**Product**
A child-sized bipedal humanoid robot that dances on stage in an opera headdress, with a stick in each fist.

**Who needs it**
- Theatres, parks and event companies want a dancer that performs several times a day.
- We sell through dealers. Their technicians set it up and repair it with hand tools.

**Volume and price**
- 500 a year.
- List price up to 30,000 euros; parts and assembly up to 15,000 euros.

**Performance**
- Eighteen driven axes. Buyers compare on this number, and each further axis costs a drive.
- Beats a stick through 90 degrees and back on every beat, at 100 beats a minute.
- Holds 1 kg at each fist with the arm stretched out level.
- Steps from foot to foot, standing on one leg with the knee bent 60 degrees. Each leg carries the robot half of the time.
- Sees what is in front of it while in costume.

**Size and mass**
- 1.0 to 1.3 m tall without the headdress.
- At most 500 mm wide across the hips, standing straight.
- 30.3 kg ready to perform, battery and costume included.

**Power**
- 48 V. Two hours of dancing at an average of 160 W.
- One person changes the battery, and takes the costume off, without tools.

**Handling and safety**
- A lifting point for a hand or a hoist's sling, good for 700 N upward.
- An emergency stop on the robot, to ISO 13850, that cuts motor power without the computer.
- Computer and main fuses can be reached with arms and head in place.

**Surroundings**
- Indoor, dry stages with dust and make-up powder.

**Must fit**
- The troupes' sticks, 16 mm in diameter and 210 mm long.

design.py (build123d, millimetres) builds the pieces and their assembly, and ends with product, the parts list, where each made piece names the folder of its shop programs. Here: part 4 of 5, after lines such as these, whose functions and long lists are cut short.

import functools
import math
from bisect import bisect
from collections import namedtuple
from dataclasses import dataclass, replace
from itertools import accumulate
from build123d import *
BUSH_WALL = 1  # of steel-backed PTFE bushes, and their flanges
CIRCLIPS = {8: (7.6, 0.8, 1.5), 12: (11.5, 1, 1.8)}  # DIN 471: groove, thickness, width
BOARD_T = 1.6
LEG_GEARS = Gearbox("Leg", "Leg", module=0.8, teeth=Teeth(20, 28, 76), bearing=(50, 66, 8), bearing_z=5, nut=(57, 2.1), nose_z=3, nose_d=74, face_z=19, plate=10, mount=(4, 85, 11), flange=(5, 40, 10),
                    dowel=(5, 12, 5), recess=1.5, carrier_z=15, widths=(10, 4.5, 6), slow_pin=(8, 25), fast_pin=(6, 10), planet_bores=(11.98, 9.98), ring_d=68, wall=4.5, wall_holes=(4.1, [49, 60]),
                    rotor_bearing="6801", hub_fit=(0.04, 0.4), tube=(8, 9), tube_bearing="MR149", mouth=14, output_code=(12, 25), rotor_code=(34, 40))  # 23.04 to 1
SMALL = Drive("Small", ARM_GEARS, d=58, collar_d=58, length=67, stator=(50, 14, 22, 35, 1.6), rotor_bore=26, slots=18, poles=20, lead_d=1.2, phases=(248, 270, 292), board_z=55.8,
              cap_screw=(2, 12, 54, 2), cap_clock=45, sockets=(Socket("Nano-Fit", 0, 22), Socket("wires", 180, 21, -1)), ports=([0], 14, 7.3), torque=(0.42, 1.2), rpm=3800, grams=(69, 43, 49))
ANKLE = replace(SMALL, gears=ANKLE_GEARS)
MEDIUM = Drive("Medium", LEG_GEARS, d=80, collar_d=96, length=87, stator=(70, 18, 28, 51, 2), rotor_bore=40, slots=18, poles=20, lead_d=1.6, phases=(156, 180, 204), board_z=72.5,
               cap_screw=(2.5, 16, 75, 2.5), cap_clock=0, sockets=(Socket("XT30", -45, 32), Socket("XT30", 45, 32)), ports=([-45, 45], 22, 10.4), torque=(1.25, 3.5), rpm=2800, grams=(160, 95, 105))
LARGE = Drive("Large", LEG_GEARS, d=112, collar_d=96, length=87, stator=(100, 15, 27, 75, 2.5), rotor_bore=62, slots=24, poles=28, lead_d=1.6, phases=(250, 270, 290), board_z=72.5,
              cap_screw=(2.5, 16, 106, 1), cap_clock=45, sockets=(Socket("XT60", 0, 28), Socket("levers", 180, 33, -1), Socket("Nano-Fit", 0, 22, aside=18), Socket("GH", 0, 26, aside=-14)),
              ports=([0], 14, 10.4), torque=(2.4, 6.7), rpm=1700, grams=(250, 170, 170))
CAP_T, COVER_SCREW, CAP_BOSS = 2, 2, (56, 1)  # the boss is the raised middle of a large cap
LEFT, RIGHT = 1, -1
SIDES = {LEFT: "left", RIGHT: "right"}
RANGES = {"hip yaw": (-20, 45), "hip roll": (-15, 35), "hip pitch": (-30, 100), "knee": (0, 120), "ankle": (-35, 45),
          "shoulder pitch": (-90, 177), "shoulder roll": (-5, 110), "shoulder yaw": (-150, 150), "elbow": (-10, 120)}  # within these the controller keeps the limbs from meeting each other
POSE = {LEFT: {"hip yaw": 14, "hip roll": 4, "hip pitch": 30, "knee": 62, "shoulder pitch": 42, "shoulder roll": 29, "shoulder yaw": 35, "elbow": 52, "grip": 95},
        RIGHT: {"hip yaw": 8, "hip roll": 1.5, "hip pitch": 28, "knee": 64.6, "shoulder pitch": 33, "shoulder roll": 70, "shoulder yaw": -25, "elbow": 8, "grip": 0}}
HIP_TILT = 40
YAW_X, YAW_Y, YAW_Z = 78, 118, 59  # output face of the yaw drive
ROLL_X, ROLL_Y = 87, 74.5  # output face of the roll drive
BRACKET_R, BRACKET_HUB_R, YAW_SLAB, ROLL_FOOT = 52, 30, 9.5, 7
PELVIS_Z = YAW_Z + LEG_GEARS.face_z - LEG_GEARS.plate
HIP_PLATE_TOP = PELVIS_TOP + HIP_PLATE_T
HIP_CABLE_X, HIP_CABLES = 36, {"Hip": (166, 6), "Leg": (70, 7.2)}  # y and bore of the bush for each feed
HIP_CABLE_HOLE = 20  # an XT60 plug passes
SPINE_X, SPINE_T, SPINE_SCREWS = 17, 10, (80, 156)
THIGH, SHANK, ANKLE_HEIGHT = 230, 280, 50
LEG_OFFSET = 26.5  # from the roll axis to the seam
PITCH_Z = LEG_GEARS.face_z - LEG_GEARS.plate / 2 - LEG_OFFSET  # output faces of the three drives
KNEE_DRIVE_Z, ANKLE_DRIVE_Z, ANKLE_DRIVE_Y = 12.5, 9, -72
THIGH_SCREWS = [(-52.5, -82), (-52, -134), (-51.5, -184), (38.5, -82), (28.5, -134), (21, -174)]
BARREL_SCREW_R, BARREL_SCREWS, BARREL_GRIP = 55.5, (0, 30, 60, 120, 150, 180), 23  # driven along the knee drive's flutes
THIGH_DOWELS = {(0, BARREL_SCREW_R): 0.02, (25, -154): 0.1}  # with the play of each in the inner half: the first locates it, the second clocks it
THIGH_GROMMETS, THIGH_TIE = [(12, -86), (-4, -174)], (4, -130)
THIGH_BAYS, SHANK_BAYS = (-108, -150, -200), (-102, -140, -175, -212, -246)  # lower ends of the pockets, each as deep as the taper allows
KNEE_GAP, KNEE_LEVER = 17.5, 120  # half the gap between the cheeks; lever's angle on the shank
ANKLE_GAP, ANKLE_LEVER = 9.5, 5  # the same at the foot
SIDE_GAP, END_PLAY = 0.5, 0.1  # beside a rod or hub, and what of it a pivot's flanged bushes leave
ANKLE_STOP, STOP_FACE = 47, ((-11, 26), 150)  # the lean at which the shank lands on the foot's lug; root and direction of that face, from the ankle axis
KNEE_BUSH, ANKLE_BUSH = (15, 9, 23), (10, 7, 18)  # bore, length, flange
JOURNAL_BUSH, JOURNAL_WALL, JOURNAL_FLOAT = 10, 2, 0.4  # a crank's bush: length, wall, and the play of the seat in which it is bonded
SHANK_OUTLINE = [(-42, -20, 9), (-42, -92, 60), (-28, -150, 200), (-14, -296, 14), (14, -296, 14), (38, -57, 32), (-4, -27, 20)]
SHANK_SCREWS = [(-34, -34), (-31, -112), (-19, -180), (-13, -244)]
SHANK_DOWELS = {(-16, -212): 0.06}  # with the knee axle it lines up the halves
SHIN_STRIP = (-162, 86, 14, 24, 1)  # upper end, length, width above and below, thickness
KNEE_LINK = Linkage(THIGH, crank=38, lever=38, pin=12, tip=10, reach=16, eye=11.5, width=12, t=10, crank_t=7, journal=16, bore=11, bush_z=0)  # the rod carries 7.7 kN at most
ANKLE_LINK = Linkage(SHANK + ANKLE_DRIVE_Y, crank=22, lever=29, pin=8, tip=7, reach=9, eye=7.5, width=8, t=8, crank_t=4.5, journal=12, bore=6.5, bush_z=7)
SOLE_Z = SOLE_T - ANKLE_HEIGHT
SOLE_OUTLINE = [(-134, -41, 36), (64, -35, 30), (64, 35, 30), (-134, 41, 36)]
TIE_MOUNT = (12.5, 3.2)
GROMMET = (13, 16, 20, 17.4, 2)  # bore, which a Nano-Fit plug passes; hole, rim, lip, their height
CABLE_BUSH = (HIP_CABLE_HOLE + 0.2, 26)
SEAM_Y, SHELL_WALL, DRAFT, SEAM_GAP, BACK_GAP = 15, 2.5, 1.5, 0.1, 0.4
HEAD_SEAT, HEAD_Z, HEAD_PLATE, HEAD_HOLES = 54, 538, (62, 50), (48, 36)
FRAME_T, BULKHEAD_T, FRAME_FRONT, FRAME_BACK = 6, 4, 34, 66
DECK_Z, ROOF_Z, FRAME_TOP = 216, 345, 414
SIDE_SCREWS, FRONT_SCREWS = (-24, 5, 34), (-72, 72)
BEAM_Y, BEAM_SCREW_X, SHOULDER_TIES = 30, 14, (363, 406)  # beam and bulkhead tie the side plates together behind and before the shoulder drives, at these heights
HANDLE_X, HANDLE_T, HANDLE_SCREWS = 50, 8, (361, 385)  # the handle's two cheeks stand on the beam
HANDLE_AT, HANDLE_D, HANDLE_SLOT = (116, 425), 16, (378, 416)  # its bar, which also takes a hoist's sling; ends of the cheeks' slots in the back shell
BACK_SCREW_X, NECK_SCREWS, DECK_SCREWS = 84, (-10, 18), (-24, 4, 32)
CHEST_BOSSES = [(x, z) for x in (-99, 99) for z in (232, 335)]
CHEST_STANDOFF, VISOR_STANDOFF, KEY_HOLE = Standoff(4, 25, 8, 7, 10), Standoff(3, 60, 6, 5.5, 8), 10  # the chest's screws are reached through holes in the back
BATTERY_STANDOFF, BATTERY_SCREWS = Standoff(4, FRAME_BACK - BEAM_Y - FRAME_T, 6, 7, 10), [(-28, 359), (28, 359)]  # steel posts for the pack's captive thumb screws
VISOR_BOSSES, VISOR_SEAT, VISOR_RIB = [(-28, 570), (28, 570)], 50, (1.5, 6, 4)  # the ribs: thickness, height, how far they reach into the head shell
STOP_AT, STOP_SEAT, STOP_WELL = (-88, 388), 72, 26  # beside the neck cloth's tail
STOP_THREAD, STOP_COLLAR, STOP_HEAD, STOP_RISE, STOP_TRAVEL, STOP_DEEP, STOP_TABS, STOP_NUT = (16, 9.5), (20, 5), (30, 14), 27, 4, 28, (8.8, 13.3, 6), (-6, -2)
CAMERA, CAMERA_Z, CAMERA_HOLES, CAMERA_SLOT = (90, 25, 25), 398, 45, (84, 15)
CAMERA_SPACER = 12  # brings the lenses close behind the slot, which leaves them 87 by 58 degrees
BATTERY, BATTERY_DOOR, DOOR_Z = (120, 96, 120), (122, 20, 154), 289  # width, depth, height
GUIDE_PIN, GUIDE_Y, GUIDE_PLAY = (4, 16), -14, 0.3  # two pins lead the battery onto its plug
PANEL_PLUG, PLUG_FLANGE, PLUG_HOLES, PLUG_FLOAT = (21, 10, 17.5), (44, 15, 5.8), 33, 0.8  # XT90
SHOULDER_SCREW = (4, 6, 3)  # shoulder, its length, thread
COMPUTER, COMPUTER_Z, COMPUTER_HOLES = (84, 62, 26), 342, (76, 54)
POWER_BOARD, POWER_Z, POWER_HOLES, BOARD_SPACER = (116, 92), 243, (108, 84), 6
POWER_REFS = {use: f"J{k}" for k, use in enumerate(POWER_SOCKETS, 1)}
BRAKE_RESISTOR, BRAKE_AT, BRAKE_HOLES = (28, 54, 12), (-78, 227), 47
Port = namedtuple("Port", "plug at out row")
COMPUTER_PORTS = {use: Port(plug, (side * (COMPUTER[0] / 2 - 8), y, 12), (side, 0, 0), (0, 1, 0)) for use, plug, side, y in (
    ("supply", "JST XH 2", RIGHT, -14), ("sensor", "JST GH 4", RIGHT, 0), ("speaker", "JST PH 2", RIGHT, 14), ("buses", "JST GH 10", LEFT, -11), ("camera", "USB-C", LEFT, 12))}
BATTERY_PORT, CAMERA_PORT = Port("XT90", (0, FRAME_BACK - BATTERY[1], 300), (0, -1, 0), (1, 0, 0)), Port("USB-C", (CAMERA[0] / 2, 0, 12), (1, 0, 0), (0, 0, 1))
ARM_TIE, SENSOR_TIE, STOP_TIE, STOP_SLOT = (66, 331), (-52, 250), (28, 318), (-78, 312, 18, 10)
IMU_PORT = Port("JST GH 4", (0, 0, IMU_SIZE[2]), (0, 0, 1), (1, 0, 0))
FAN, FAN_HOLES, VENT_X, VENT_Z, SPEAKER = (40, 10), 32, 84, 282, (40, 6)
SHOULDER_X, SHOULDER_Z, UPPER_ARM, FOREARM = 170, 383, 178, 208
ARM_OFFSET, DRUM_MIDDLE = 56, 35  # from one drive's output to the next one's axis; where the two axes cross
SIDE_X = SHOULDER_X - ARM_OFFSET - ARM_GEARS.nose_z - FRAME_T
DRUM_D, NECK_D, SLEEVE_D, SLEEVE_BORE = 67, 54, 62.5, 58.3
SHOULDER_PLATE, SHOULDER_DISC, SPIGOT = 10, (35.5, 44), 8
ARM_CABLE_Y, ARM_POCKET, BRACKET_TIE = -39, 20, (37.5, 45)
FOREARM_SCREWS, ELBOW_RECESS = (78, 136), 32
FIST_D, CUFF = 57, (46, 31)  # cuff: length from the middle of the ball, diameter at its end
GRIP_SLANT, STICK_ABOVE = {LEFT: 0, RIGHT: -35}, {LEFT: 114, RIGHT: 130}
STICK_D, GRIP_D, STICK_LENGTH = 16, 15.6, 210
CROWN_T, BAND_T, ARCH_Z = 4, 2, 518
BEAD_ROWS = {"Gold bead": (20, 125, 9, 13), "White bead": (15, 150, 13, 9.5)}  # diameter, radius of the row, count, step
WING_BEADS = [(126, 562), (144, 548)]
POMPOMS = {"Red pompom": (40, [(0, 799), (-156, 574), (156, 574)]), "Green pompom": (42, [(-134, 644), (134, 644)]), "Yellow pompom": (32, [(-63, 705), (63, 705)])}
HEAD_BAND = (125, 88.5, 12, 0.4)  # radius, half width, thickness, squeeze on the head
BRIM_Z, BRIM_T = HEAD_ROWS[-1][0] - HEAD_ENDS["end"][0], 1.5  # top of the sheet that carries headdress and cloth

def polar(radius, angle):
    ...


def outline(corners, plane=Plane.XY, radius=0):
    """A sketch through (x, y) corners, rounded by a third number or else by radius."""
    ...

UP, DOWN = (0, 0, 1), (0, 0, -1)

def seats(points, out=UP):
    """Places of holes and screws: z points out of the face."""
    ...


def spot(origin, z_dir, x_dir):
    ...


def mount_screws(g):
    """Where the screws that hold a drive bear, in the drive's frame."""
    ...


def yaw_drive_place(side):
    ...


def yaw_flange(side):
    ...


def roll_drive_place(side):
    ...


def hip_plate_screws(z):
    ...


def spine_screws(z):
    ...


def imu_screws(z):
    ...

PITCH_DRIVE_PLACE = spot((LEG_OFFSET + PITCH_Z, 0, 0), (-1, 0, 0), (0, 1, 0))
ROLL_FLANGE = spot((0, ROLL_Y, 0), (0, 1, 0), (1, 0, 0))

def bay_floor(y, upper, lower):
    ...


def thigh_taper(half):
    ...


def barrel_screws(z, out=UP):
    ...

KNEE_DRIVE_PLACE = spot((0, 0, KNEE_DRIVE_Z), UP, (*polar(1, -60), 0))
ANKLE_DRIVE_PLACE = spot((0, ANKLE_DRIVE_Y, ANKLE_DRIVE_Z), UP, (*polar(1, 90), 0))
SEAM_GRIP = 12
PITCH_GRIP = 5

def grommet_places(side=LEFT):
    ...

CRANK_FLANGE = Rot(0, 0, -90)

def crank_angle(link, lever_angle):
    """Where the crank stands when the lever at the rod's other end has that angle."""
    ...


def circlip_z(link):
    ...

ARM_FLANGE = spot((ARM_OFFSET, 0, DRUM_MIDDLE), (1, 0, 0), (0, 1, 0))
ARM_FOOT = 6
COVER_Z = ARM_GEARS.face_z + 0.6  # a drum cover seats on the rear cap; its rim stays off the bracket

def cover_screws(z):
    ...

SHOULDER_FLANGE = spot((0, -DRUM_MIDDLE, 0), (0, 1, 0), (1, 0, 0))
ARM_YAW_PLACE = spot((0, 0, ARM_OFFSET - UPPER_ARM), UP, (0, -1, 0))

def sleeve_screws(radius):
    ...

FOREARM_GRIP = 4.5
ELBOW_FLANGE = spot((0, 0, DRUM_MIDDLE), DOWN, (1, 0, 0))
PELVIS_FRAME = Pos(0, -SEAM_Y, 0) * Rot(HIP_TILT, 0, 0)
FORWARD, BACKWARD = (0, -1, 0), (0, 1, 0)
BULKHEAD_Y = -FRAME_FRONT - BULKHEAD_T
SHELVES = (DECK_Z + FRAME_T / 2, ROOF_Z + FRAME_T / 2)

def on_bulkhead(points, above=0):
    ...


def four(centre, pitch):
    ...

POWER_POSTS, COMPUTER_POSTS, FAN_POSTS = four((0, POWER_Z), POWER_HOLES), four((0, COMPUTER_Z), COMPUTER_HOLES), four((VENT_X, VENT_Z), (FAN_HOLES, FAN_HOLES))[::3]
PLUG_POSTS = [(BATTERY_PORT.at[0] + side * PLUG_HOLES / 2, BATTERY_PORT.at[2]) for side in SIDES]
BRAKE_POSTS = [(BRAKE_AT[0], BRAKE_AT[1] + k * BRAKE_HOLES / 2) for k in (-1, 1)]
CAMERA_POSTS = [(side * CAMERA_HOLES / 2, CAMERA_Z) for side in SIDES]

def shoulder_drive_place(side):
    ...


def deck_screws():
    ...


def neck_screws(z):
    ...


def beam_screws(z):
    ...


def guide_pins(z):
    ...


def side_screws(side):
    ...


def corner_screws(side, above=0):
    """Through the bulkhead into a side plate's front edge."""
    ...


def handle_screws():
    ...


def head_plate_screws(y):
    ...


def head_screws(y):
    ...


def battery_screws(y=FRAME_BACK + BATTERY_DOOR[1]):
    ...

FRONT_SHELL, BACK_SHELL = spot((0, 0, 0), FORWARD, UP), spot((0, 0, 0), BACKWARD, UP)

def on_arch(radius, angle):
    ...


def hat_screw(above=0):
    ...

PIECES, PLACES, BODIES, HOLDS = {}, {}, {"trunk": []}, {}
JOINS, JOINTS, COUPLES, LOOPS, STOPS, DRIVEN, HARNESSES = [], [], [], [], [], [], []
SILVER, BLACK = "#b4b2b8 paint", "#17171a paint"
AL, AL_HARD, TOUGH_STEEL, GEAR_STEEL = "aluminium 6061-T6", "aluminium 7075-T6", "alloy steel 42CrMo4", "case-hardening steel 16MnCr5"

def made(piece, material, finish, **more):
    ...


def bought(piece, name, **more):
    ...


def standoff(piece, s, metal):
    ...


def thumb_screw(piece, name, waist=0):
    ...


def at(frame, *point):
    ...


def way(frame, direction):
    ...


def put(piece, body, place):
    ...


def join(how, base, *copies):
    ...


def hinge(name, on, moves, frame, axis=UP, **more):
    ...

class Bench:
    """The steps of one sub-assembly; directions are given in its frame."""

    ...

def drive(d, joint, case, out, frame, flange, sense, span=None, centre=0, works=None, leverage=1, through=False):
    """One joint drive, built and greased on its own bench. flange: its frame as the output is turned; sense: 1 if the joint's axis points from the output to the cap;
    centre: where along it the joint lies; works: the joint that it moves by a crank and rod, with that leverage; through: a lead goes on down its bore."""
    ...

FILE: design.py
def travel(side, axis, angle=None):
    return [round(end - (POSE[side][axis] if angle is None else angle), 1) for end in RANGES[axis]]


def leg(side, *angles):
    return {f"{side} {axis}": angle for axis, angle in zip(list(RANGES)[:5], angles)}


def arm(side, *angles):
    return {f"{side} {axis}": angle for axis, angle in zip(list(RANGES)[5:], angles)}


LegFrames = namedtuple("LegFrames", "yaw roll thigh shank foot ankle")


def leg_frames(trunk, side):
    pose, pivot = POSE[side], Pos(side * YAW_X, YAW_Y, 0)
    yaw = trunk * PELVIS_FRAME * pivot * Rot(0, 0, side * pose["hip yaw"]) * pivot.inverse()
    roll = yaw * Pos(side * ROLL_X, 0, 0) * Rot(0, -side * pose["hip roll"], 0)
    thigh = roll * Rot(-HIP_TILT - pose["hip pitch"], 0, 0) * Pos(side * LEG_OFFSET, 0, 0) * Plane.YZ.location
    shank = thigh * Pos(0, -THIGH) * Rot(0, 0, pose["knee"])
    ankle = math.degrees(math.atan2(way(shank, (1, 0, 0))[2], way(shank, (0, 1, 0))[2]))  # heel and toe are level
    return LegFrames(yaw, roll, thigh, shank, shank * Pos(0, -SHANK) * Rot(0, 0, -ankle), ankle)


def sole_place(frames):
    return frames.foot * Rot(-90, 0, 0) * Pos(0, 0, -ANKLE_HEIGHT)


TRUNK = Pos(0, SEAM_Y, -min((sole_place(leg_frames(Pos(), side)) * outline(SOLE_OUTLINE)).bounding_box().min.Z for side in SIDES))
PELVIS = TRUNK * PELVIS_FRAME
ROBOT = Bench("robot", TRUNK)
UNITS, PARTS, FRAMES, TOOLS = {}, {}, {}, []


def build_frame():
    PARTS["pelvis"] = ROBOT.add(made("Pelvis", AL, "#77747a paint"), "trunk", PELVIS)
    for side, name in SIDES.items():
        flange = leg_frames(TRUNK, side).yaw * yaw_flange(side)
        UNITS[side, "hip yaw"] = drive(MEDIUM, f"{name} hip yaw", "trunk", f"{name} hip yaw link", PELVIS * yaw_drive_place(side), flange, side, travel(side, "hip yaw"))
        ROBOT.mount(UNITS[side, "hip yaw"])
    PARTS["hip plate"] = ROBOT.add(made("Hip plate", AL, "aluminium"), "trunk", PELVIS, UP, 80, PELVIS)
    ROBOT.screws("ISO10642", 4, 12, "trunk", PELVIS, hip_plate_screws(HIP_PLATE_TOP))
    PARTS["imu"] = ROBOT.add(bought("Inertial sensor", "six-axis inertial measurement unit, 5 V, serial", material="aluminium", finish="black anodised", grams=14),
                             "trunk", PELVIS * Pos(0, YAW_Y, HIP_PLATE_TOP), UP, 60, PELVIS)
    ROBOT.screws("ISO4762", 3, 8, "trunk", PELVIS, imu_screws(HIP_PLATE_TOP + 4))
    ROBOT.step([put(made("Spine plate", AL, "aluminium"), "trunk", TRUNK * Pos(side * SPINE_X, 0, 0)) for side in SIDES], UP, 80, PELVIS)
    ROBOT.screws("ISO4762", 5, 35, "trunk", PELVIS, spine_screws(PELVIS_Z))
    deck = Bench("deck", TRUNK)
    floor = deck.add(made("Battery deck", AL, "aluminium"), "trunk", TRUNK)
    deck.dowels(GUIDE_PIN, "trunk", [TRUNK * p for p in guide_pins(DECK_Z)], floor)
    PARTS["deck tie"] = deck.tie_mount("trunk", floor, TRUNK * spot((0, 8 - FRAME_FRONT, DECK_Z), DOWN, BACKWARD))
    ROBOT.take(deck, UP)
    ROBOT.screws("ISO10642", 4, 16, "trunk", TRUNK, deck_screws())
    PARTS["bulkhead"] = ROBOT.add(made("Bulkhead", AL, "aluminium"), "trunk", TRUNK, FORWARD)
    ROBOT.screws("ISO10642", 3, 10, "trunk", TRUNK, on_bulkhead([(x, SHELVES[0]) for x in FRONT_SCREWS]))
    roof = Bench("roof", TRUNK)
    roof.add(made("Battery roof", AL, "aluminium"), "trunk", TRUNK)
    roof.add(made("Neck post", AL, "aluminium"), "trunk", TRUNK, UP)
    roof.screws("ISO10642", 4, 16, "trunk", TRUNK, neck_screws(ROOF_Z))
    roof.add(made("Shoulder beam", AL, "aluminium"), "trunk", TRUNK, BACKWARD)
    roof.screws("ISO10642", 3, 12, "trunk", TRUNK, beam_screws(ROOF_Z))
    roof.step([put(made("Handle cheek", AL, "black anodised"), "trunk", TRUNK * Pos(side * HANDLE_X, 0, 0)) for side in SIDES], BACKWARD)
    roof.screws("ISO10642", 4, 16, "trunk", TRUNK, handle_screws())
    roof.step([put(standoff("Battery post", BATTERY_STANDOFF, "stainless steel"), "trunk", TRUNK * p) for p in battery_screws(BEAM_Y + FRAME_T)], BACKWARD, 40)
    ROBOT.take(roof, BACKWARD)
    ROBOT.screws("ISO10642", 3, 10, "trunk", TRUNK, on_bulkhead([(x, SHELVES[1]) for x in FRONT_SCREWS]))


def on_front(x, z, above=0):
    return TRUNK * spot((x, BULKHEAD_Y - above, z), FORWARD, (1, 0, 0))


def build_electronics():
    for key, (x, z), along in (*[((side, "arm tie"), (side * ARM_TIE[0], ARM_TIE[1]), UP) for side in SIDES], ("sensor tie", SENSOR_TIE, DOWN)):
        PARTS[key] = ROBOT.tie_mount("trunk", PARTS["bulkhead"], TRUNK * spot((x, BULKHEAD_Y, z), FORWARD, along))
    threads = [{"male": False, "d": 3, "pitch": 0.5, "from": [x, 0, 0], "to": [x, 0, 5]} for x, _ in CAMERA_POSTS]
    spacer = lambda title, length: bought(f"{title} spacer", f"aluminium spacer 6 x 3.2 x {length}", material="aluminium", finish="aluminium", grams=length / 20)
    ROBOT.step([put(spacer("Camera", CAMERA_SPACER), "trunk", on_front(*p)) for p in CAMERA_POSTS], FORWARD)
    PARTS["camera"] = ROBOT.add(bought("Depth camera", "stereo depth camera 90 x 25 x 25 with microphones, USB-C, 5 V 2 W", material="aluminium", finish="black anodised", grams=72, threads=threads),
                                "trunk", on_front(0, CAMERA_Z, CAMERA_SPACER), FORWARD)
    ROBOT.screws("ISO4762", 3, 20, "trunk", TRUNK, seats([(x, -FRAME_FRONT, z) for x, z in CAMERA_POSTS], BACKWARD))
    PARTS["computer"] = ROBOT.add(bought("Computer", "eight-core computer module with heat sink, radio, audio and four CAN ports, 12 V 15 W", material="aluminium", finish="black anodised", grams=170),
                                  "trunk", on_front(0, COMPUTER_Z), FORWARD)
    ROBOT.screws("ISO4762", 3, 8, "trunk", TRUNK, on_bulkhead(COMPUTER_POSTS, 3))
    ROBOT.step([put(spacer("Board", BOARD_SPACER), "trunk", on_front(*p)) for p in POWER_POSTS], FORWARD)
    PARTS["power"] = ROBOT.add(made("Power board", "FR4", "green plastic"), "trunk", on_front(0, POWER_Z, BOARD_SPACER), FORWARD)
    ROBOT.screws("ISO4762", 3, 12, "trunk", TRUNK, on_bulkhead(POWER_POSTS, BOARD_SPACER + BOARD_T))
    PARTS["battery plug"] = ROBOT.add(bought("Battery plug", "XT90 panel plug with floating flange, 45 A, 500 V", material="PA6", finish="yellow plastic", grams=14), "trunk", on_front(*BATTERY_PORT.at[::2]), FORWARD)
    screw = bought("Shoulder screw", "shoulder screw {} x {}, M{}, 12.9".format(*SHOULDER_SCREW), material="alloy steel 12.9", finish="blackened steel", grams=1.7,
                   threads=[{"male": True, "d": 3, "pitch": 0.5, "from": [0, 0, -1.5], "to": [0, 0, -7]}])
    ROBOT.step([put(screw, "trunk", on_front(*p)) for p in PLUG_POSTS], FORWARD, 20)
    PARTS["brake"] = ROBOT.add(bought("Braking resistor", "aluminium-housed wirewound resistor with leads, 3.3 ohm, rated 40 W, 400 J pulse", material="aluminium", finish="aluminium", grams=35),
                               "trunk", on_front(*BRAKE_AT), FORWARD)
    ROBOT.screws("ISO4762", 3, 6, "trunk", TRUNK, on_bulkhead(BRAKE_POSTS, 2))
    PARTS["fan"] = ROBOT.add(bought("Fan", "axial fan 40 x 40 x 10, 12 V 1 W, 11 m3/h", material="PBT", finish="black plastic", grams=14), "trunk", on_front(VENT_X, VENT_Z), FORWARD)
    ROBOT.screws("ISO4762", 3, 16, "trunk", TRUNK, on_bulkhead(FAN_POSTS, FAN[1]))
    PARTS["speaker"] = ROBOT.add(bought("Speaker", "loudspeaker 40 x 10, 4 ohm, 5 W", material="steel", finish="zinc steel", grams=28), "trunk", on_front(-VENT_X, VENT_Z), FORWARD)
    join("glue", PARTS["bulkhead"], PARTS["speaker"])


def shoulder_frame(side):
    return TRUNK * Pos(side * SHOULDER_X, 0, SHOULDER_Z) * Rot(-POSE[side]["shoulder pitch"], 0, 0)


def build_side_wall(side):
    """The side of the trunk, with the arm's first drive."""
    name = SIDES[side]
    roll_place = shoulder_frame(side) * spot((0, -DRUM_MIDDLE, 0), BACKWARD, (-side, 0, 0))
    UNITS[side, "shoulder pitch"] = drive(SMALL, f"{name} shoulder pitch", "trunk", f"{name} shoulder", TRUNK * shoulder_drive_place(side), roll_place * ARM_FLANGE, side, travel(side, "shoulder pitch"), through=True)
    wall = Bench(f"{name} side wall", TRUNK)
    PARTS[side, "side plate"] = wall.add(made(f"{name.title()} side plate", AL, "aluminium"), "trunk", TRUNK)
    wall.mount(UNITS[side, "shoulder pitch"])
    if side == RIGHT:
        PARTS["stop tie"] = wall.tie_mount("trunk", PARTS[side, "side plate"], TRUNK * spot((-SIDE_X, *STOP_TIE), (1, 0, 0), FORWARD))
    ROBOT.take(wall, (side, 0, 0))
    ROBOT.screws("ISO10642", 3, 12, "trunk", TRUNK, side_screws(side))
    ROBOT.screws("ISO4762", 3, 12, "trunk", TRUNK, corner_screws(side))

def build_arm(side):
    name, pose = SIDES[side], POSE[side]
    shoulder_body, upper_body, elbow_body, fore_body = (f"{name} {link}" for link in ("shoulder", "upper arm", "elbow link", "forearm"))
    shoulder = shoulder_frame(side)
    upper = shoulder * Rot(0, -side * pose["shoulder roll"], 0)
    elbow = upper * Pos(0, 0, -UPPER_ARM) * Rot(0, 0, side * pose["shoulder yaw"])
    fore = elbow * Rot(-pose["elbow"], 0, 0) * spot((0, 0, 0), (side, 0, 0), DOWN)
    roll_place, elbow_place = shoulder * spot((0, -DRUM_MIDDLE, 0), BACKWARD, (-side, 0, 0)), elbow * spot((side * DRUM_MIDDLE, 0, 0), (-side, 0, 0), UP)
    FRAMES[side, "upper arm"] = upper

    def unit(axis, case, out, frame, flange, sense, centre):
        UNITS[side, axis] = drive(SMALL, f"{name} {axis}", case, out, frame, flange, sense, travel(side, axis), centre, through=axis != "elbow")
        return UNITS[side, axis]

    def drum(carrier, carried, title, finish):
        bench = Bench(f"{name} {title.lower()} bracket", carried.frame)
        bracket = bench.add(made(f"{title} bracket", AL, finish, folder="arm_bracket"), carried.case, carried.frame)
        PARTS[side, title.lower()] = bench.tie_mount(carried.case, bracket, carried.frame * spot((BRACKET_TIE[0], ARM_POCKET, BRACKET_TIE[1]), (0, -1, 0), UP), 10)
        ROBOT.take(bench, DOWN, 80, carrier.frame)
        ROBOT.bolt(carrier, ARM_FOOT, 12)
        ROBOT.mount(carried)
        ROBOT.add(made(f"{title} cover", "PC-ABS", SILVER), carried.case, carried.frame * Pos(0, 0, COVER_Z), UP, 80, carried.frame)
        ROBOT.screws("ISO10642", COVER_SCREW, 5, carried.case, carried.frame, cover_screws(SMALL.length + SHELL_WALL))

    pitch = UNITS[side, "shoulder pitch"]
    roll = unit("shoulder roll", shoulder_body, upper_body, roll_place, upper * SHOULDER_FLANGE, -side, DRUM_MIDDLE)
    yaw = unit("shoulder yaw", upper_body, elbow_body, upper * ARM_YAW_PLACE, elbow_place * ARM_FLANGE, side, 0)
    bend = unit("elbow", elbow_body, fore_body, elbow_place, fore * ELBOW_FLANGE, side, DRUM_MIDDLE)

    drum(pitch, roll, "Shoulder", BLACK)
    PARTS[side, "link"] = ROBOT.add(made("Shoulder link", AL, SILVER), upper_body, upper, FORWARD, 80, upper)
    ROBOT.bolt(roll, SHOULDER_PLATE - 3, 12)
    sleeve = Bench(f"{name} sleeve", yaw.frame)
    sleeve.add(made("Arm sleeve", AL, SILVER), upper_body, yaw.frame)
    sleeve.mount(yaw)
    ROBOT.take(sleeve, DOWN, 60, upper)
    for place in sleeve_screws(SLEEVE_D / 2):
        ROBOT.screws("ISO10642", 3, 8, upper_body, yaw.frame, [place])
    drum(yaw, bend, "Elbow", SILVER)
    shell = ROBOT.add(made("Forearm shell", "aluminium A356", SILVER), fore_body, fore, UP, 60, fore)
    ROBOT.bolt(bend, FOREARM_GRIP, 10, "ISO10642")
    ROBOT.add(made("Forearm cover", "PA6-GF30", SILVER), fore_body, fore * Rot(180, 0, 0), DOWN, 60, fore)
    ROBOT.screws("ISO4762", 3, 8, fore_body, fore, seats([(x, 0, -SHELL_WALL) for x in FOREARM_SCREWS], DOWN))
    hand = fore * Pos(FOREARM, 0, 0) * Rot(pose["grip"], 0, 0)
    fist = ROBOT.add(made(f"{name.title()} fist", "rubber", "black rubber"), fore_body, hand, (1, 0, 0), 50, fore)
    stick = ROBOT.add(made("Stick", "beech", "#c4161c paint"), fore_body, hand * Rot(0, GRIP_SLANT[side], 0) * Pos(0, 0, STICK_ABOVE[side] - STICK_LENGTH), UP, 140, hand * Rot(0, GRIP_SLANT[side], 0))
    join("glue", fist, shell)  # the cover can be drawn out from under the cuff
    join("press", fist, stick)
    FRAMES[side, "hand"] = hand
    TOOLS.append({"on": fist, "at": at(hand, FIST_D / 2 - 5, 0, 0), "payload_kg": 1})


def build_leg(side):
    name, pose, f = SIDES[side], POSE[side], leg_frames(TRUNK, side)
    yaw_body, roll_body, thigh_body, shank_body, foot_body = (f"{name} {link}" for link in ("hip yaw link", "hip roll link", "thigh", "shank", "foot"))
    outward, inward = (0, 0, side), (0, 0, -side)
    FRAMES[side, "leg"] = f

    def sided(place):
        """A place on the left leg's outer half, taken to this leg."""
        return spot((place.position.X, place.position.Y, side * place.position.Z), outward, place.x_axis.direction)

    def linkage(axis, link, d, place, upper, upper_body, lower, lower_body, lever_angle, sense, angle):
        """A drive that works the next joint by a crank and a rod. Gives the rod's bench and the steps that close the loop."""
        crank_body, rod_body, title = f"{name} {axis} crank", f"{name} {axis} rod", axis.title()
        swing, *ends = [crank_angle(link, lever_angle + sense * a) for a in (angle, *RANGES[axis])]
        crank = upper * spot((0, place.position.Y, side * place.position.Z), outward, (*polar(1, swing), 0))
        pin, tip = Vector(polar(link.crank, swing)), Vector(polar(link.lever, lever_angle + sense * angle)) - Vector(0, link.length)
        rod = upper * Pos(0, place.position.Y) * spot(pin, UP, tip - pin)
        hinge(f"{name} {axis}", upper_body, lower_body, lower, (0, 0, sense), range=travel(side, axis, angle))
        unit = UNITS[side, axis] = drive(d, crank_body, upper_body, crank_body, upper * sided(place), crank * CRANK_FLANGE, side * sense, [round(sense * (end - swing), 1) for end in ends],
                                         works=f"{name} {axis}", leverage=link.lever / link.crank)
        hinge(rod_body, crank_body, rod_body, rod)
        LOOPS.append({"between": [rod_body, lower_body], "at": at(rod, link.length, 0, 0), "axis": way(rod, UP)})
        bench = Bench(rod_body, rod)
        bar = bench.add(made(f"{title} rod", AL_HARD, "aluminium"), rod_body, rod)
        for x in (0, link.length):
            bench.bush((link.pin, link.t), rod_body, rod * Pos(x, 0, -link.t / 2), bar, UP)

        def fit_crank(on):
            on.mount(unit)
            PARTS[crank_body] = on.add(made(f"{title} crank", TOUGH_STEEL, "blackened steel"), crank_body, crank, inward, 50)
            on.bolt(unit, link.crank_t, 10 if d.gears.small else 14, "ISO10642")

        def clip_rod(on):
            groove, t, _ = CIRCLIPS[link.pin]
            clip = bought(f"Circlip {link.pin}", f"shaft circlip DIN 471 {link.pin} x {t}, groove {groove} x {t + 0.1:g}", material="spring steel", finish="blackened steel", grams=round(link.pin ** 2 / 280, 2), flexible=True)
            join("snap", PARTS[crank_body], on.add(clip, crank_body, crank * Pos(link.crank, 0, circlip_z(link) - t - 0.05), inward, 20))

        return bench, fit_crank, clip_rod

    def half(bench, piece, body, frame, to, y, gap, bush):
        """One half of a limb with the bush in its cheek."""
        shell = bench.add(made(f"{name.title()} {piece}", AL, SILVER), body, frame)
        bench.bush(bush, body, frame * spot((0, y, to * (gap - SIDE_GAP + END_PLAY + BUSH_WALL)), (0, 0, -to), (1, 0, 0)), shell, UP)
        return shell

    def inner_half(limb, body, frame, link, y, *pivot):
        """It also carries the bush for the crank's journal."""
        lid = Bench(f"{name} inner {limb}", frame)
        shell = half(lid, f"inner {limb}", body, frame, -side, *pivot)
        bush = bought(f"Journal bush {link.journal}", f"solid bronze bush with graphite plugs {link.journal} x {link.journal + 2 * JOURNAL_WALL} x {JOURNAL_BUSH}",
                      material="bronze", finish="bronze", grams=round((link.journal + JOURNAL_WALL) / 2))
        join("glue", shell, lid.add(bush, body, frame * spot((0, y, -side * link.bush_z), inward, (1, 0, 0)), outward, 30))
        return lid

    def cable_bush(feed):
        """Goes round the lead once its plug is through the pelvis."""
        y, bore = HIP_CABLES[feed]
        bush = bought(f"{feed} cable bush", f"slit rubber strain-relief bush for a {HIP_CABLE_HOLE} mm hole and a {bore + 0.4:g} mm cable", material="rubber", finish="black rubber", grams=9)
        PARTS[side, feed] = ROBOT.add(bush, "trunk", PELVIS * Pos(side * HIP_CABLE_X, y, PELVIS_Z), UP, 30, PELVIS)
        join("press", PARTS["pelvis"], PARTS[side, feed])

    def seam(points, z):
        return seats([(*p, side * z) for p in points], inward)

    # hip
    bracket = f.roll * Rot(0, 90 - 90 * side, 0)
    roll = UNITS[side, "hip roll"] = drive(MEDIUM, f"{name} hip roll", yaw_body, roll_body, f.yaw * roll_drive_place(side), bracket * ROLL_FLANGE, -side, travel(side, "hip roll"))
    pitch = UNITS[side, "hip pitch"] = drive(LARGE, f"{name} hip pitch", roll_body, thigh_body, bracket * PITCH_DRIVE_PLACE * Rot(0, 0, side * 60),
                                             f.thigh * spot((0, 0, side * PITCH_Z), inward, (-side, 0, 0)), side, travel(side, "hip pitch"))
    PARTS[side, "yaw bracket"] = ROBOT.add(made(f"{name.title()} yaw bracket", AL_HARD, SILVER), yaw_body, f.yaw, DOWN, 60, f.yaw)
    ROBOT.bolt(UNITS[side, "hip yaw"], YAW_SLAB - 5, 12)
    ROBOT.mount(roll)
    cable_bush("Hip")
    ROBOT.add(made("Roll bracket", AL_HARD, SILVER), roll_body, bracket, FORWARD, 40, f.roll)
    ROBOT.bolt(roll, ROLL_FOOT, 16)
    ROBOT.take(pitch.bench)
    ROBOT.steps[-1]["path"] = [[25 * v for v in way(pitch.frame, UP)], [-150 * v for v in way(f.roll, BACKWARD)]]
    ROBOT.screws("ISO4762", 4, 14, roll_body, pitch.frame, mount_screws(LEG_GEARS))

    knee_rod, fit_knee_crank, clip_knee_rod = linkage("knee", KNEE_LINK, LARGE, KNEE_DRIVE_PLACE, f.thigh, thigh_body, f.shank, shank_body, KNEE_LEVER, 1, pose["knee"])
    ankle_rod, fit_ankle_crank, clip_ankle_rod = linkage("ankle", ANKLE_LINK, ANKLE, ANKLE_DRIVE_PLACE, f.shank, shank_body, f.foot, foot_body, ANKLE_LEVER, -1, f.ankle)

    # foot
    standing = f.foot * Rot(-90, 0, 0)
    foot = Bench(foot_body, standing)
    frame = foot.add(made("Foot frame", AL, "black anodised"), foot_body, standing)
    join("press", frame, foot.add(made("Ankle axle", TOUGH_STEEL, "blackened steel"), foot_body, standing * Rot(-90, 0, 0), BACKWARD, 50))
    foot.take(ankle_rod, UP, 40)
    join("press", frame, foot.add(made("Ankle pin", TOUGH_STEEL, "blackened steel"), foot_body, f.foot * Pos(*polar(ANKLE_LINK.lever, ANKLE_LEVER)), BACKWARD, 50))
    sole = foot.add(made("Sole", "rubber", "black rubber"), foot_body, sole_place(f), DOWN, 20)
    upper = foot.add(made("Shoe", "TPU", "black rubber"), foot_body, standing * Pos(0, 0, SOLE_Z))
    foot.steps[-1]["path"] = [[30 * v for v in way(standing, UP)], [300 * v for v in way(f.shank, (0, 1, 0))]]
    join("glue", sole, frame, upper)

    # shank
    shank = Bench(shank_body, f.shank)
    outer_shank = half(shank, "outer shank", shank_body, f.shank, side, -SHANK, ANKLE_GAP, ANKLE_BUSH)
    shank.dowels((4, 12), shank_body, [f.shank * p for p in seam(SHANK_DOWELS, 6)], outer_shank)
    join("press", outer_shank, shank.add(made("Knee axle", TOUGH_STEEL, "blackened steel"), shank_body, f.shank * spot((0, 0, 0), outward, (1, 0, 0)), inward, 60))
    fit_ankle_crank(shank)
    shank.take(foot, inward, 60)
    STOPS.append({"joint": f"{name} ankle", "at": round(ANKLE_STOP - f.ankle, 1), "between": [frame, outer_shank]})
    clip_ankle_rod(shank)
    shank.take(inner_half("shank", shank_body, f.shank, ANKLE_LINK, ANKLE_DRIVE_Y, -SHANK, ANKLE_GAP, ANKLE_BUSH), inward, 60)
    shank.screws("ISO4762", 4, 20, shank_body, f.shank, seam(SHANK_SCREWS, -SEAM_GRIP), deep=30)
    shank.take(knee_rod, (0, 1, 0), 60)
    join("press", outer_shank, shank.add(made("Knee pin", TOUGH_STEEL, "blackened steel"), shank_body, f.shank * seam([polar(KNEE_LINK.lever, KNEE_LEVER)], 0)[0], outward, 60))
    (x0, y0, _), (x1, y1, _) = SHANK_OUTLINE[2:4]
    shin = f.shank * spot((x0 + (x1 - x0) * (SHIN_STRIP[0] - y0) / (y1 - y0), SHIN_STRIP[0], 0), (y1 - y0, x0 - x1, 0), UP)
    join("glue", shank.add(made("Shin strip", "rubber", "black rubber"), shank_body, shin, UP, 10, shin), outer_shank)  # it only lies over the inner half

    # thigh
    thigh = Bench(thigh_body, f.thigh)
    outer_thigh = half(thigh, "outer thigh", thigh_body, f.thigh, side, -THIGH, KNEE_GAP, KNEE_BUSH)
    thigh.dowels((4, 12), thigh_body, [f.thigh * p for p in seam(THIGH_DOWELS, 6)], outer_thigh)
    grommet = bought("Grommet", "rubber grommet for a {1} mm hole, {1} x {0}, 3 mm panel".format(*GROMMET), material="rubber", finish="black rubber", grams=1)
    PARTS[side, "grommets"] = thigh.step([put(grommet, thigh_body, f.thigh * p) for p in grommet_places(side)], outward, 20)
    join("snap", outer_thigh, *PARTS[side, "grommets"])
    PARTS[side, "thigh tie"] = thigh.tie_mount(thigh_body, outer_thigh, f.thigh * spot((*THIGH_TIE, side * bay_floor(THIGH_BAYS[1], *thigh_taper("outer"))), inward, (0, -1, 0)))
    fit_knee_crank(thigh)
    knee = UNITS[side, "knee"]
    thigh.cable_block("Knee", knee, knee.housing)  # the knee loop is laid and tied while this half lies open
    thigh.take(shank, inward, 80)
    clip_knee_rod(thigh)
    ROBOT.take(inner_half("thigh", thigh_body, f.thigh, KNEE_LINK, 0, -THIGH, KNEE_GAP, KNEE_BUSH), outward, 80, f.thigh)
    ROBOT.bolt(pitch, PITCH_GRIP, 14, "ISO10642")
    ROBOT.take(thigh, outward, 100, f.thigh)
    ROBOT.screws("ISO4762", 4, 20, thigh_body, f.thigh, seam(THIGH_SCREWS, -SEAM_GRIP), deep=30)
    PARTS[side, "thigh screw"] = ROBOT.screws("ISO4762", 3, 30, thigh_body, f.thigh, barrel_screws(side * BARREL_GRIP, outward), deep=70)[0]
    ROBOT.cable_block("Hip", pitch, pitch.housing)
    cable_bush("Leg")
    for unit in (pitch, knee):
        ROBOT.cable_block("Large", unit, unit.driver, 180)
        ROBOT.close(unit)


def build_stop(back):
    name, (d, length) = "emergency stop button 16 mm, 30 mm head, twist release, 2 NC", STOP_THREAD
    place = FRAMES["stop"] = TRUNK * spot((STOP_AT[0], STOP_SEAT + BACK_GAP, STOP_AT[1]), BACKWARD, (1, 0, 0))
    part = lambda title, colour, grams, **more: bought(f"Stop button {title}", name, material="PA6", finish=f"{colour} plastic", grams=grams, **more)
    thread = lambda male, start, end: [{"male": male, "d": d, "pitch": 1, "from": [0, 0, start], "to": [0, 0, end]}]
    pair = back.step([put(part("body", "yellow", 5, threads=thread(True, -length, -0.5)), "trunk", place), put(part("head", "red", 6), "stop button", place)], BACKWARD, 30)
    back.add(part("nut", "grey", 1.5, threads=thread(False, *STOP_NUT)), "trunk", place * Pos(0, 0, -SHELL_WALL - STOP_NUT[1]), FORWARD, 80)
    PARTS["stop"] = back.add(part("contacts", "grey", 5), "trunk", place, FORWARD, 80)
    JOINTS.append({"name": "stop button", "type": "slide", "on": "trunk", "moves": "stop button", "at": at(place, 0, 0, STOP_RISE), "axis": FORWARD, "range": [0, STOP_TRAVEL], "holds_by": pair})


def build_shells():
    back, rear = Bench("back", TRUNK), TRUNK * BACK_SHELL * Pos(0, 0, BACK_GAP)
    join("glue", back.add(made("Back shell", "PC-ABS", "#9b98a0 paint"), "trunk", rear), back.add(made("Rear collar", "PC-ABS", "#26242a plastic"), "trunk", rear, UP))
    build_stop(back)
    ROBOT.take(back)
    ROBOT.steps[-1]["path"] = [[90 * v for v in way(PELVIS, BACKWARD)], [150 * v for v in BACKWARD]]
    ROBOT.screws("ISO4762", 3, 8, "trunk", TRUNK, seats([(side * BACK_SCREW_X, FRAME_BACK + SHELL_WALL, z) for side in SIDES for z in SHELVES], BACKWARD))
    PARTS["handle"] = ROBOT.add(made("Handle bar", AL, "black anodised"), "trunk", TRUNK * Pos(0, *HANDLE_AT) * Rot(0, 90, 0), BACKWARD, 40)
    for side in SIDES:
        ROBOT.screws("ISO4762", 5, 20, "trunk", TRUNK, seats([(side * (HANDLE_X + HANDLE_T / 2), *HANDLE_AT)], (side, 0, 0)))
    chest, front = Bench("chest", TRUNK), TRUNK * FRONT_SHELL
    shell = chest.add(made("Chest shell", "PC-ABS", "#9b98a0 paint"), "trunk", front)
    join("glue", shell, chest.add(made("Belly band", "PC-ABS", "#17171a plastic"), "trunk", front, BACKWARD), chest.add(made("Front collar", "PC-ABS", "#26242a plastic"), "trunk", front, FORWARD))
    chest.standoffs(CHEST_STANDOFF, shell, [TRUNK * p for p in seats([(x, BULKHEAD_Y - CHEST_STANDOFF.length, z) for x, z in CHEST_BOSSES], BACKWARD)])
    ROBOT.take(chest, FORWARD)
    ROBOT.screws("ISO4762", 4, 10, "trunk", TRUNK, seats([(x, -FRAME_FRONT, z) for x, z in CHEST_BOSSES], BACKWARD), deep=120)


def build_battery_and_head():
    name = "lithium-ion battery pack 13S2P of high-drain 21700 cells, 46.8 V 9 Ah, 421 Wh, 45 A, 90 A peak, with protection board, thermistor, precharge, power button and two captive thumb screws"
    PARTS["battery"] = put(bought("Battery", name, material="PC-ABS case", finish="dark grey plastic", grams=2700), "trunk", TRUNK)
    ROBOT.step([PARTS["battery"], *[put(thumb_screw("Captive thumb screw", name, BATTERY_DOOR[1]), "trunk", TRUNK * p) for p in battery_screws()]], BACKWARD, 130)
    ROBOT.add(made("Head plate", AL, "aluminium"), "trunk", TRUNK, BACKWARD)
    ROBOT.screws("ISO10642", 4, 12, "trunk", TRUNK, head_plate_screws(HEAD_SEAT))
    skull = Bench("skull", TRUNK)
    shell = skull.add(made("Head shell", "PC-ABS", "#121216 plastic"), "trunk", TRUNK * BACK_SHELL)
    skull.inserts(CHEST_STANDOFF, shell, [TRUNK * hat_screw()])
    ROBOT.take(skull, BACKWARD, 100)
    ROBOT.screws("ISO4762", 3, 8, "trunk", TRUNK, head_screws(HEAD_SEAT + SHELL_WALL))
    face = Bench("face", TRUNK)
    visor = face.add(made("Visor", "PC", "#08080c plastic"), "trunk", TRUNK * FRONT_SHELL)
    face.standoffs(VISOR_STANDOFF, visor, [TRUNK * p for p in seats([(x, VISOR_SEAT - 2 * VISOR_STANDOFF.length, z) for x, z in VISOR_BOSSES], BACKWARD)], 2)
    ROBOT.take(face, FORWARD, 160)
    ROBOT.screws("ISO4762", 3, 8, "trunk", TRUNK, seats([(x, VISOR_SEAT + SHELL_WALL, z) for x, z in VISOR_BOSSES], BACKWARD))


def build_costume():
    """It sits on the head by its felt band, and lifts off whole once one thumb screw is out."""
    back = TRUNK * spot((0, CROWN_T / 2, 0), FORWARD, (1, 0, 0))
    hat = Bench("headdress", back)
    crown = hat.add(made("Headdress", "card", "#ead9dc paint"), "trunk", back)
    band = hat.add(made("Brow band", "felt", "#d8201c paint"), "trunk", back * Pos(0, 0, CROWN_T), UP, 20)
    trims = hat.step([put(made(piece, "card", "#f4ecec paint"), "trunk", back * Pos(0, 0, CROWN_T)) for piece in ("Piping", "Spire trim")], UP, 20)
    for (piece, (d, radius, count, step)), base, z, finish in zip(BEAD_ROWS.items(), (band, crown), (CROWN_T + BAND_T, CROWN_T), ("#f2b070 plastic", "white plastic")):
        bought(piece, f"flat-backed hollow bead {d}, {piece.split()[0].lower()}", material="ABS", finish=finish, grams=1)
        join("glue", base, *hat.step([put(piece, "trunk", back * Pos(*on_arch(radius, (k - count // 2) * step), z)) for k in range(count)], UP, 30))
    join("glue", crown, *hat.step([put("White bead", "trunk", back * Pos(side * x, z, CROWN_T)) for x, z in WING_BEADS for side in SIDES], UP, 30))
    for (piece, (d, places)), finish in zip(POMPOMS.items(), ("#c8101c paint", "#0c3c34 paint", "#e08a10 paint")):
        bought(piece, f"wool pompom {d}, {piece.split()[0].lower()}", material="felt", finish=finish, grams=2)
        join("glue", crown, *hat.step([put(piece, "trunk", back * p) for p in seats([(*p, CROWN_T) for p in places])], UP, 50))
    backing = hat.add(made("Head band", "felt", "#d8201c paint"), "trunk", back * Pos(0, 0, -HEAD_BAND[2]), DOWN, 40)
    brim = hat.add(made("Brim", "aluminium 5052-H32", "#d8201c paint"), "trunk", TRUNK, DOWN, 40)
    cloth = hat.add(made("Neck cloth", "fabric", "#e0200c paint"), "trunk", TRUNK, DOWN, 140)
    join("glue", crown, band, *trims, backing, brim)
    join("glue", brim, cloth)
    join("sew", crown, cloth)
    ROBOT.take(hat, UP, 440)
    ROBOT.add(thumb_screw("Thumb screw", "knurled thumb screw M4 x 8, with collar, head 16 x 9.5, DIN 464"), "trunk", TRUNK * hat_screw(BRIM_T), BACKWARD, 20)


build_frame()
build_electronics()
for limb_side in SIDES:
    build_leg(limb_side)
for limb_side in SIDES:
    build_side_wall(limb_side)
    build_arm(limb_side)
build_shells()
build_battery_and_head()
build_costume()


# ================================================================ wiring
# 48 V: battery with its own switch and protection, 45 A and 90 A for seconds, by XT90 and AWG10 to the power board, whose switch feeds the motor rail.
# That switch is on only while both contacts of the stop button are closed and the computer's control loop keeps a heartbeat going; the remote's stop ends the heartbeat.
# Above 57 V a chopper puts the braking resistor across the rail.
# At rated torque and full speed a large drive takes 8.9 A, a medium 7.6 A and a small 3.5 A; at peak torque, for a fraction of a second, 25, 21 and 10 A.
# Hip yaw and roll: 15 A fuse, XT30, AWG16. Hip pitch, knee and ankle: 25 A fuse, XT60, AWG14.
# Each large driver fuses what leaves it thinner: 15 A for the AWG16 to the knee, 6.3 A for the AWG20 to the ankle.
# Arms, whose four drives never run at full power together: 6.3 A slow fuse each, Nano-Fit, AWG20.
# Each limb has a CAN bus, whose twisted pair runs with its supply.
# Each motor is soldered into its own driver, which also carries the sensors of both encoder rings; there are no brakes.
# 12 V, 2 A from the power board: computer and fan. 5 V from the computer: depth camera by USB, inertial sensor by a serial lead. The speaker hangs on the computer's amplifier.
CUT_LENGTHS = {"Battery lead": [63], "Computer supply": [75], "Computer buses": [75], "Fan lead": [55], "Speaker lead": [100], "Inertial sensor lead": [110, 95, 70], "Camera cable": [80],
               "Braking lead": [75], "Stop lead": [95, 150], "hip feed": [85], "hip yaw loop": [75, 135], "leg feed": [105, 220, 10, 135, 29], "hip pitch lead": [18.5, 198, 18.5],
               "knee loop": [34, 148, 175], "arm feed": [90, 70], "shoulder lead": [11, 106, 28], "elbow lead": [11, 106, 28], "upper arm lead": [11, 134]}  # free lengths from hold to hold
IN_BORES = "PTFE flex"  # thin and slippery, for the leads that twist inside a drive
ARM_AMPS, CAN_PAIR = 6, {"kind": "2x0.14 twisted pair robot cable", "d": 1.8}  # in an XT30 (2+2) the pair has the two small signal contacts


def socket(board, ref, **more):
    return {"board": board, "ref": ref, "keyed": "printed sleeve", **more}


def power_socket(*use):
    return socket(PARTS["power"], POWER_REFS[use if use[1:] else use[0]])


def unit_socket(copy, frame, port):
    return {"on": copy, "by": port.plug, "at": at(frame, *port.at), "out": way(frame, port.out), "row": way(frame, port.row)}


def tied(mount, bundle):
    copy, place = mount
    return {"tie": copy, "at": at(place, 0, 0, TIE_MOUNT[1] + bundle / 2), "along": way(place, (1, 0, 0))}


def harness(name, after, a, b, via, holds=None, cover=None, ends=None, branches=(), **cores):
    """via: points and holds between the ends a and b; branches: runs to further ends. The free lengths come from CUT_LENGTHS."""
    lengths, runs = iter(CUT_LENGTHS[name.removeprefix("Left ").removeprefix("Right ")]), []
    for *stops, last in (("a", *via, "b"), *branches):
        run = [item for stop in stops for item in ([stop, next(lengths)] if isinstance(stop, str) else [stop])]
        runs.append({"via": [*run, last], **({"cover": cover} if cover and not runs else {})})
    HARNESSES.append({"name": name, "after": after, "ends": {"a": a, "b": b, **(ends or {})}, "holds": holds or {}, "runs": runs, **cores})


def wires(*cores):
    return [[net, f"a.{pin}", f"b.{pin}", *rest] for pin, (net, *rest) in enumerate(cores, 1)]


def bus(gauge, amps, kind="silicone", plus="+48V", limb=None, pair=("a", "b", 3)):
    """Supply wires and CAN pair. limb: its name on the power board; pair: the two ends of the pair and its first pin, or None where all four wires are twisted together."""
    data = [(f"{net}_{limb}>{net}" if limb else net, colour) for net, colour in (("CANH", "yellow"), ("CANL", "green"))]
    supply = [("GND", f"AWG{gauge} black {kind}", amps), (plus, f"AWG{gauge} red {kind}", amps)]
    if not pair:
        return {"cover": "twisted", "wires": wires(*supply, *[(net, f"AWG26 {colour} {kind}", 0.05) for net, colour in data])}
    cores = [[net, str(pin), str(pin), colour, 0.05] for pin, (net, colour) in enumerate(data, pair[2])]
    return {"cover": "braid", "wires": wires(*supply), "cables": [{**CAN_PAIR, "from": pair[0], "to": pair[1], "cores": cores}]}


def net_name(side, limb):
    return f"{SIDES[side][0]}{limb}".upper()


def down_the_bore(unit):
    return [at(unit.frame, 0, 0, z) for z in (unit.size.board_z - 4, 25, 4)]


def wire_arm(side):
    name, limb = SIDES[side].title(), net_name(side, "arm")
    pitch, roll, yaw, elbow = (UNITS[side, axis] for axis in ("shoulder pitch", "shoulder roll", "shoulder yaw", "elbow"))
    upper = FRAMES[side, "upper arm"]
    pigtail = lambda unit: {"board": unit.driver, "ref": "J2", "out": way(unit.frame, (1, 0, 0))}
    harness(f"{name} arm feed", f"@{SIDES[side]} side wall", power_socket(side, "arm"), socket(pitch.driver, "J1"),
            [at(TRUNK, side * 54, -72, 282), at(TRUNK, side * 64, -48, 312), "t", at(TRUNK, side * 58, -45, 374)],
            {"t": tied(PARTS[side, "arm tie"], 3.9)}, **bus(20, ARM_AMPS, plus=f"+48V_{limb}>+48V", limb=limb, pair=None))
    for title, a, b, amps in (("shoulder", pitch, roll, ARM_AMPS), ("elbow", yaw, elbow, SMALL.amps)):
        harness(f"{name} {title} lead", HOLDS[a.driver]["by"], pigtail(a), socket(b.driver, "J1", after="@" + b.bench.name, fitted_in_place=True),
                ["g", *down_the_bore(a), at(b.frame, 50, 0, DRUM_MIDDLE), at(b.frame, 39, 8, 32), "t"],
                {"g": HOLDS[a.driver], "t": {**tied(PARTS[side, title], 2.8), "after": "@" + b.bench.name}}, **bus(20, amps, IN_BORES, pair=None))
    harness(f"{name} upper arm lead", HOLDS[roll.driver]["by"], pigtail(roll), socket(yaw.driver, "J1", after=f"@{SIDES[side]} sleeve", fitted_in_place=True),
            ["g", *down_the_bore(roll), *[at(upper, 0, ARM_CABLE_Y, z) for z in (-9, -30, -52)]], {"g": HOLDS[roll.driver]}, **bus(20, ARM_AMPS, IN_BORES, pair=None))


def closed_later(hold):
    """A slit block or bush that goes round its lead after this is plugged."""
    return {**hold, "after": hold["by"]}


def wire_leg(side):
    """All its leads are finished on the bench. The one through the hip has bare ends, which pass the bores and go into lever terminals."""
    name, limb, f = SIDES[side].title(), net_name(side, "leg"), FRAMES[side, "leg"]
    yaw, roll, pitch, knee, ankle = (UNITS[side, axis] for axis in ("hip yaw", "hip roll", "hip pitch", "knee", "ankle"))
    inlet, outlet = ("J2", "J1")[::side]
    mirrored = lambda frame, *points: [at(frame, side * x, y, z) for x, y, z in points]
    bush = lambda feed: closed_later({"by": PARTS[side, feed], "at": at(PELVIS, side * HIP_CABLE_X, HIP_CABLES[feed][0], PELVIS_Z + CABLE_BUSH[1] / 2), "along": way(PELVIS, DOWN)})
    block = lambda on: closed_later(HOLDS[on])
    levers = lambda unit: socket(unit.driver, "J2", by="spring", out=way(unit.frame, (1, 0, 0)))
    harness(f"{name} hip feed", PARTS["speaker"], power_socket(side, "hip"), socket(yaw.driver, inlet), mirrored(TRUNK, (12, -54, 168), (26, -55, 149)),
            **bus(16, round(2 * MEDIUM.amps), plus=f"+48V_{net_name(side, 'hip')}>+48V", limb=limb))
    harness(f"{name} hip yaw loop", "@" + roll.bench.name, socket(yaw.driver, outlet), socket(roll.driver, inlet),
            [*mirrored(PELVIS, (37, 162, 124)), "t", *mirrored(PELVIS, (40, 172, 52), (68, 190, 52), (94, 168, 59))], {"t": bush("Hip")}, **bus(16, MEDIUM.amps))
    harness(f"{name} leg feed", PARTS[side, "thigh screw"], power_socket(side, "leg"), socket(pitch.driver, "J1"),
            [*mirrored(TRUNK, (36, -62, 158)), "t", *mirrored(f.yaw, (20, 74, -10)), at(pitch.frame, 85, 0, 79), "u"], {"t": bush("Leg"), "u": block(pitch.housing)},
            ends={"c": power_socket(side, "leg bus"), "d": socket(pitch.driver, "J4")}, branches=[("c", *mirrored(TRUNK, (46, -64, 195), (42, -60, 158)), "t"), ("u", "d")],
            **bus(14, round(2 * LARGE.amps + ANKLE.amps, 1), plus=f"+48V_{limb}>+48V", limb=limb, pair=("c", "d", 1)))
    harness(f"{name} hip pitch lead", PARTS[side, "thigh screw"], levers(pitch), levers(knee),
            ["g", *down_the_bore(pitch), *down_the_bore(knee)[::-1], "h"], {"g": block(pitch.driver), "h": block(knee.driver)}, **bus(16, round(LARGE.amps + ANKLE.amps, 1), IN_BORES, "+48V_LINK"))
    upper, lower = (f.thigh * p for p in grommet_places(side))
    harness(f"{name} knee loop", PARTS[knee.out], socket(knee.driver, "J3"), socket(ankle.driver, "J1", after=f"@{SIDES[side]} shank"),
            ["u", at(knee.frame, 78, -4, 70), at(upper, 0, 0, 14), at(upper, 0, 0, -4), "t", at(lower, 0, 0, -4), at(lower, 0, 0, 10), at(f.shank, 0, 0, side * 64)],
            {"u": block(knee.housing), "t": tied(PARTS[side, "thigh tie"], 5)}, **bus(20, ANKLE.amps, plus="+48V_BRANCH>+48V"))


def wire_trunk():
    last = PARTS["speaker"]
    computer = lambda port: unit_socket(PARTS["computer"], on_front(0, COMPUTER_Z), COMPUTER_PORTS[port])
    points = lambda *places: [at(TRUNK, *p) for p in places]
    dock = {**unit_socket(PARTS["battery"], TRUNK, BATTERY_PORT), "drawn": PARTS["battery plug"], "at": at(on_front(*BATTERY_PORT.at[::2]), 0, 0, PLUG_FLANGE[2])}
    harness("Battery lead", last, power_socket("battery"), dock, points((0, -68, 284)), wires=wires(("GND", "AWG10 black silicone", 45), ("VBAT", "AWG10 red silicone", 45)))
    harness("Computer supply", last, power_socket("computer"), computer("supply"), points((-34, -66, 296), (-48, -52, 320)), wires=wires(("+12V", "AWG22 red silicone", 1.5), ("GND", "AWG22 black silicone", 1.5)))
    harness("Computer buses", last, power_socket("buses"), computer("buses"), points((34, -64, 296), (49, -52, 320)), cover="twisted",
            wires=wires(*[(f"CAN{line}_{net_name(side, limb)}", f"AWG28 {colour} silicone", 0.05) for limb in ("leg", "arm") for side in SIDES for line, colour in (("H", "yellow"), ("L", "green"))],
                        ("HEARTBEAT", "AWG28 white silicone", 0.01), ("GND", "AWG28 black silicone", 0.05)))
    harness("Fan lead", last, power_socket("fan"), unit_socket(PARTS["fan"], on_front(VENT_X, VENT_Z), Port("lead", (-8, -FAN[0] / 2, 5), (0, -1, 0), (1, 0, 0))), points((62, -62, 240), (74, -48, 248)),
            wires=wires(("+12V", "AWG26 red", 0.1), ("GND", "AWG26 black", 0.1)))
    harness("Braking lead", last, power_socket("brake"), unit_socket(PARTS["brake"], on_front(*BRAKE_AT), Port("lead", (8, 4 - BRAKE_HOLES / 2, 8), (0, -1, 0), (1, 0, 0))),
            points((-56, -72, 214), (-66, -58, 192)), wires=wires(("DUMP", "AWG18 white silicone", 3.5), ("+48V_BRAKE", "AWG18 white silicone", 3.5)))
    stop, tabs = FRAMES["stop"], [(*p, 1 - STOP_DEEP - STOP_TABS[2]) for p in four((0, 0), STOP_TABS[:2])]
    harness("Stop lead", "@back", {"on": PARTS["stop"], "by": "solder", "at": at(stop, 0, 0, tabs[0][2]), "out": DOWN, "pins": {str(k): at(stop, *p) for k, p in enumerate(tabs, 1)}}, power_socket("stop"),
            [*points((-82, 44, 348), (-96, 46, 322)), "t", *points((STOP_SLOT[0], -20, STOP_SLOT[1]), (STOP_SLOT[0], -44, STOP_SLOT[1]), (-56, -70, 292))], {"t": tied(PARTS["stop tie"], 3.6)}, "sleeve",
            wires=wires(*[(net, f"AWG26 {colour} silicone", 0.02) for net, colour in (("STOP_FEED", "red"), ("GATE_SUPPLY", "orange"), ("ALIVE", "white"), ("MOTORS_ON", "blue"))]))
    harness("Speaker lead", last, computer("speaker"), unit_socket(last, on_front(-VENT_X, VENT_Z), Port("lead", (0, SPEAKER[0] / 4, 7), (0, 1, 0), (1, 0, 0))), points((-70, -52, 346), (-88, -48, 316)),
            cover="twisted", wires=wires(("SPK+", "AWG26 red", 1), ("SPK-", "AWG26 black", 1)))
    harness("Inertial sensor lead", PARTS["computer"], computer("sensor"), unit_socket(PARTS["imu"], PELVIS * Pos(0, YAW_Y, HIP_PLATE_TOP), IMU_PORT),
            [*points((-53, -52, 326), (-46, -41, 290)), "t", *points((-38, -41, 208)), "u"], {"t": tied(PARTS["sensor tie"], 2.2), "u": tied(PARTS["deck tie"], 2.2)},
            wires=wires(("+5V", "AWG28 red silicone", 0.1), ("GND", "AWG28 black silicone", 0.1), ("TX>RX", "AWG28 white silicone", 0.01), ("RX>TX", "AWG28 blue silicone", 0.01)))
    harness("Camera cable", last, computer("camera"), unit_socket(PARTS["camera"], on_front(0, CAMERA_Z, CAMERA_SPACER), CAMERA_PORT), points((86, -54, 377)),
            cables=[{"kind": "USB cable", "d": 3.5, "from": "a", "to": "b", "amps": 0.5}])

wire_trunk()
for limb_side in SIDES:
    wire_leg(limb_side)
    wire_arm(limb_side)
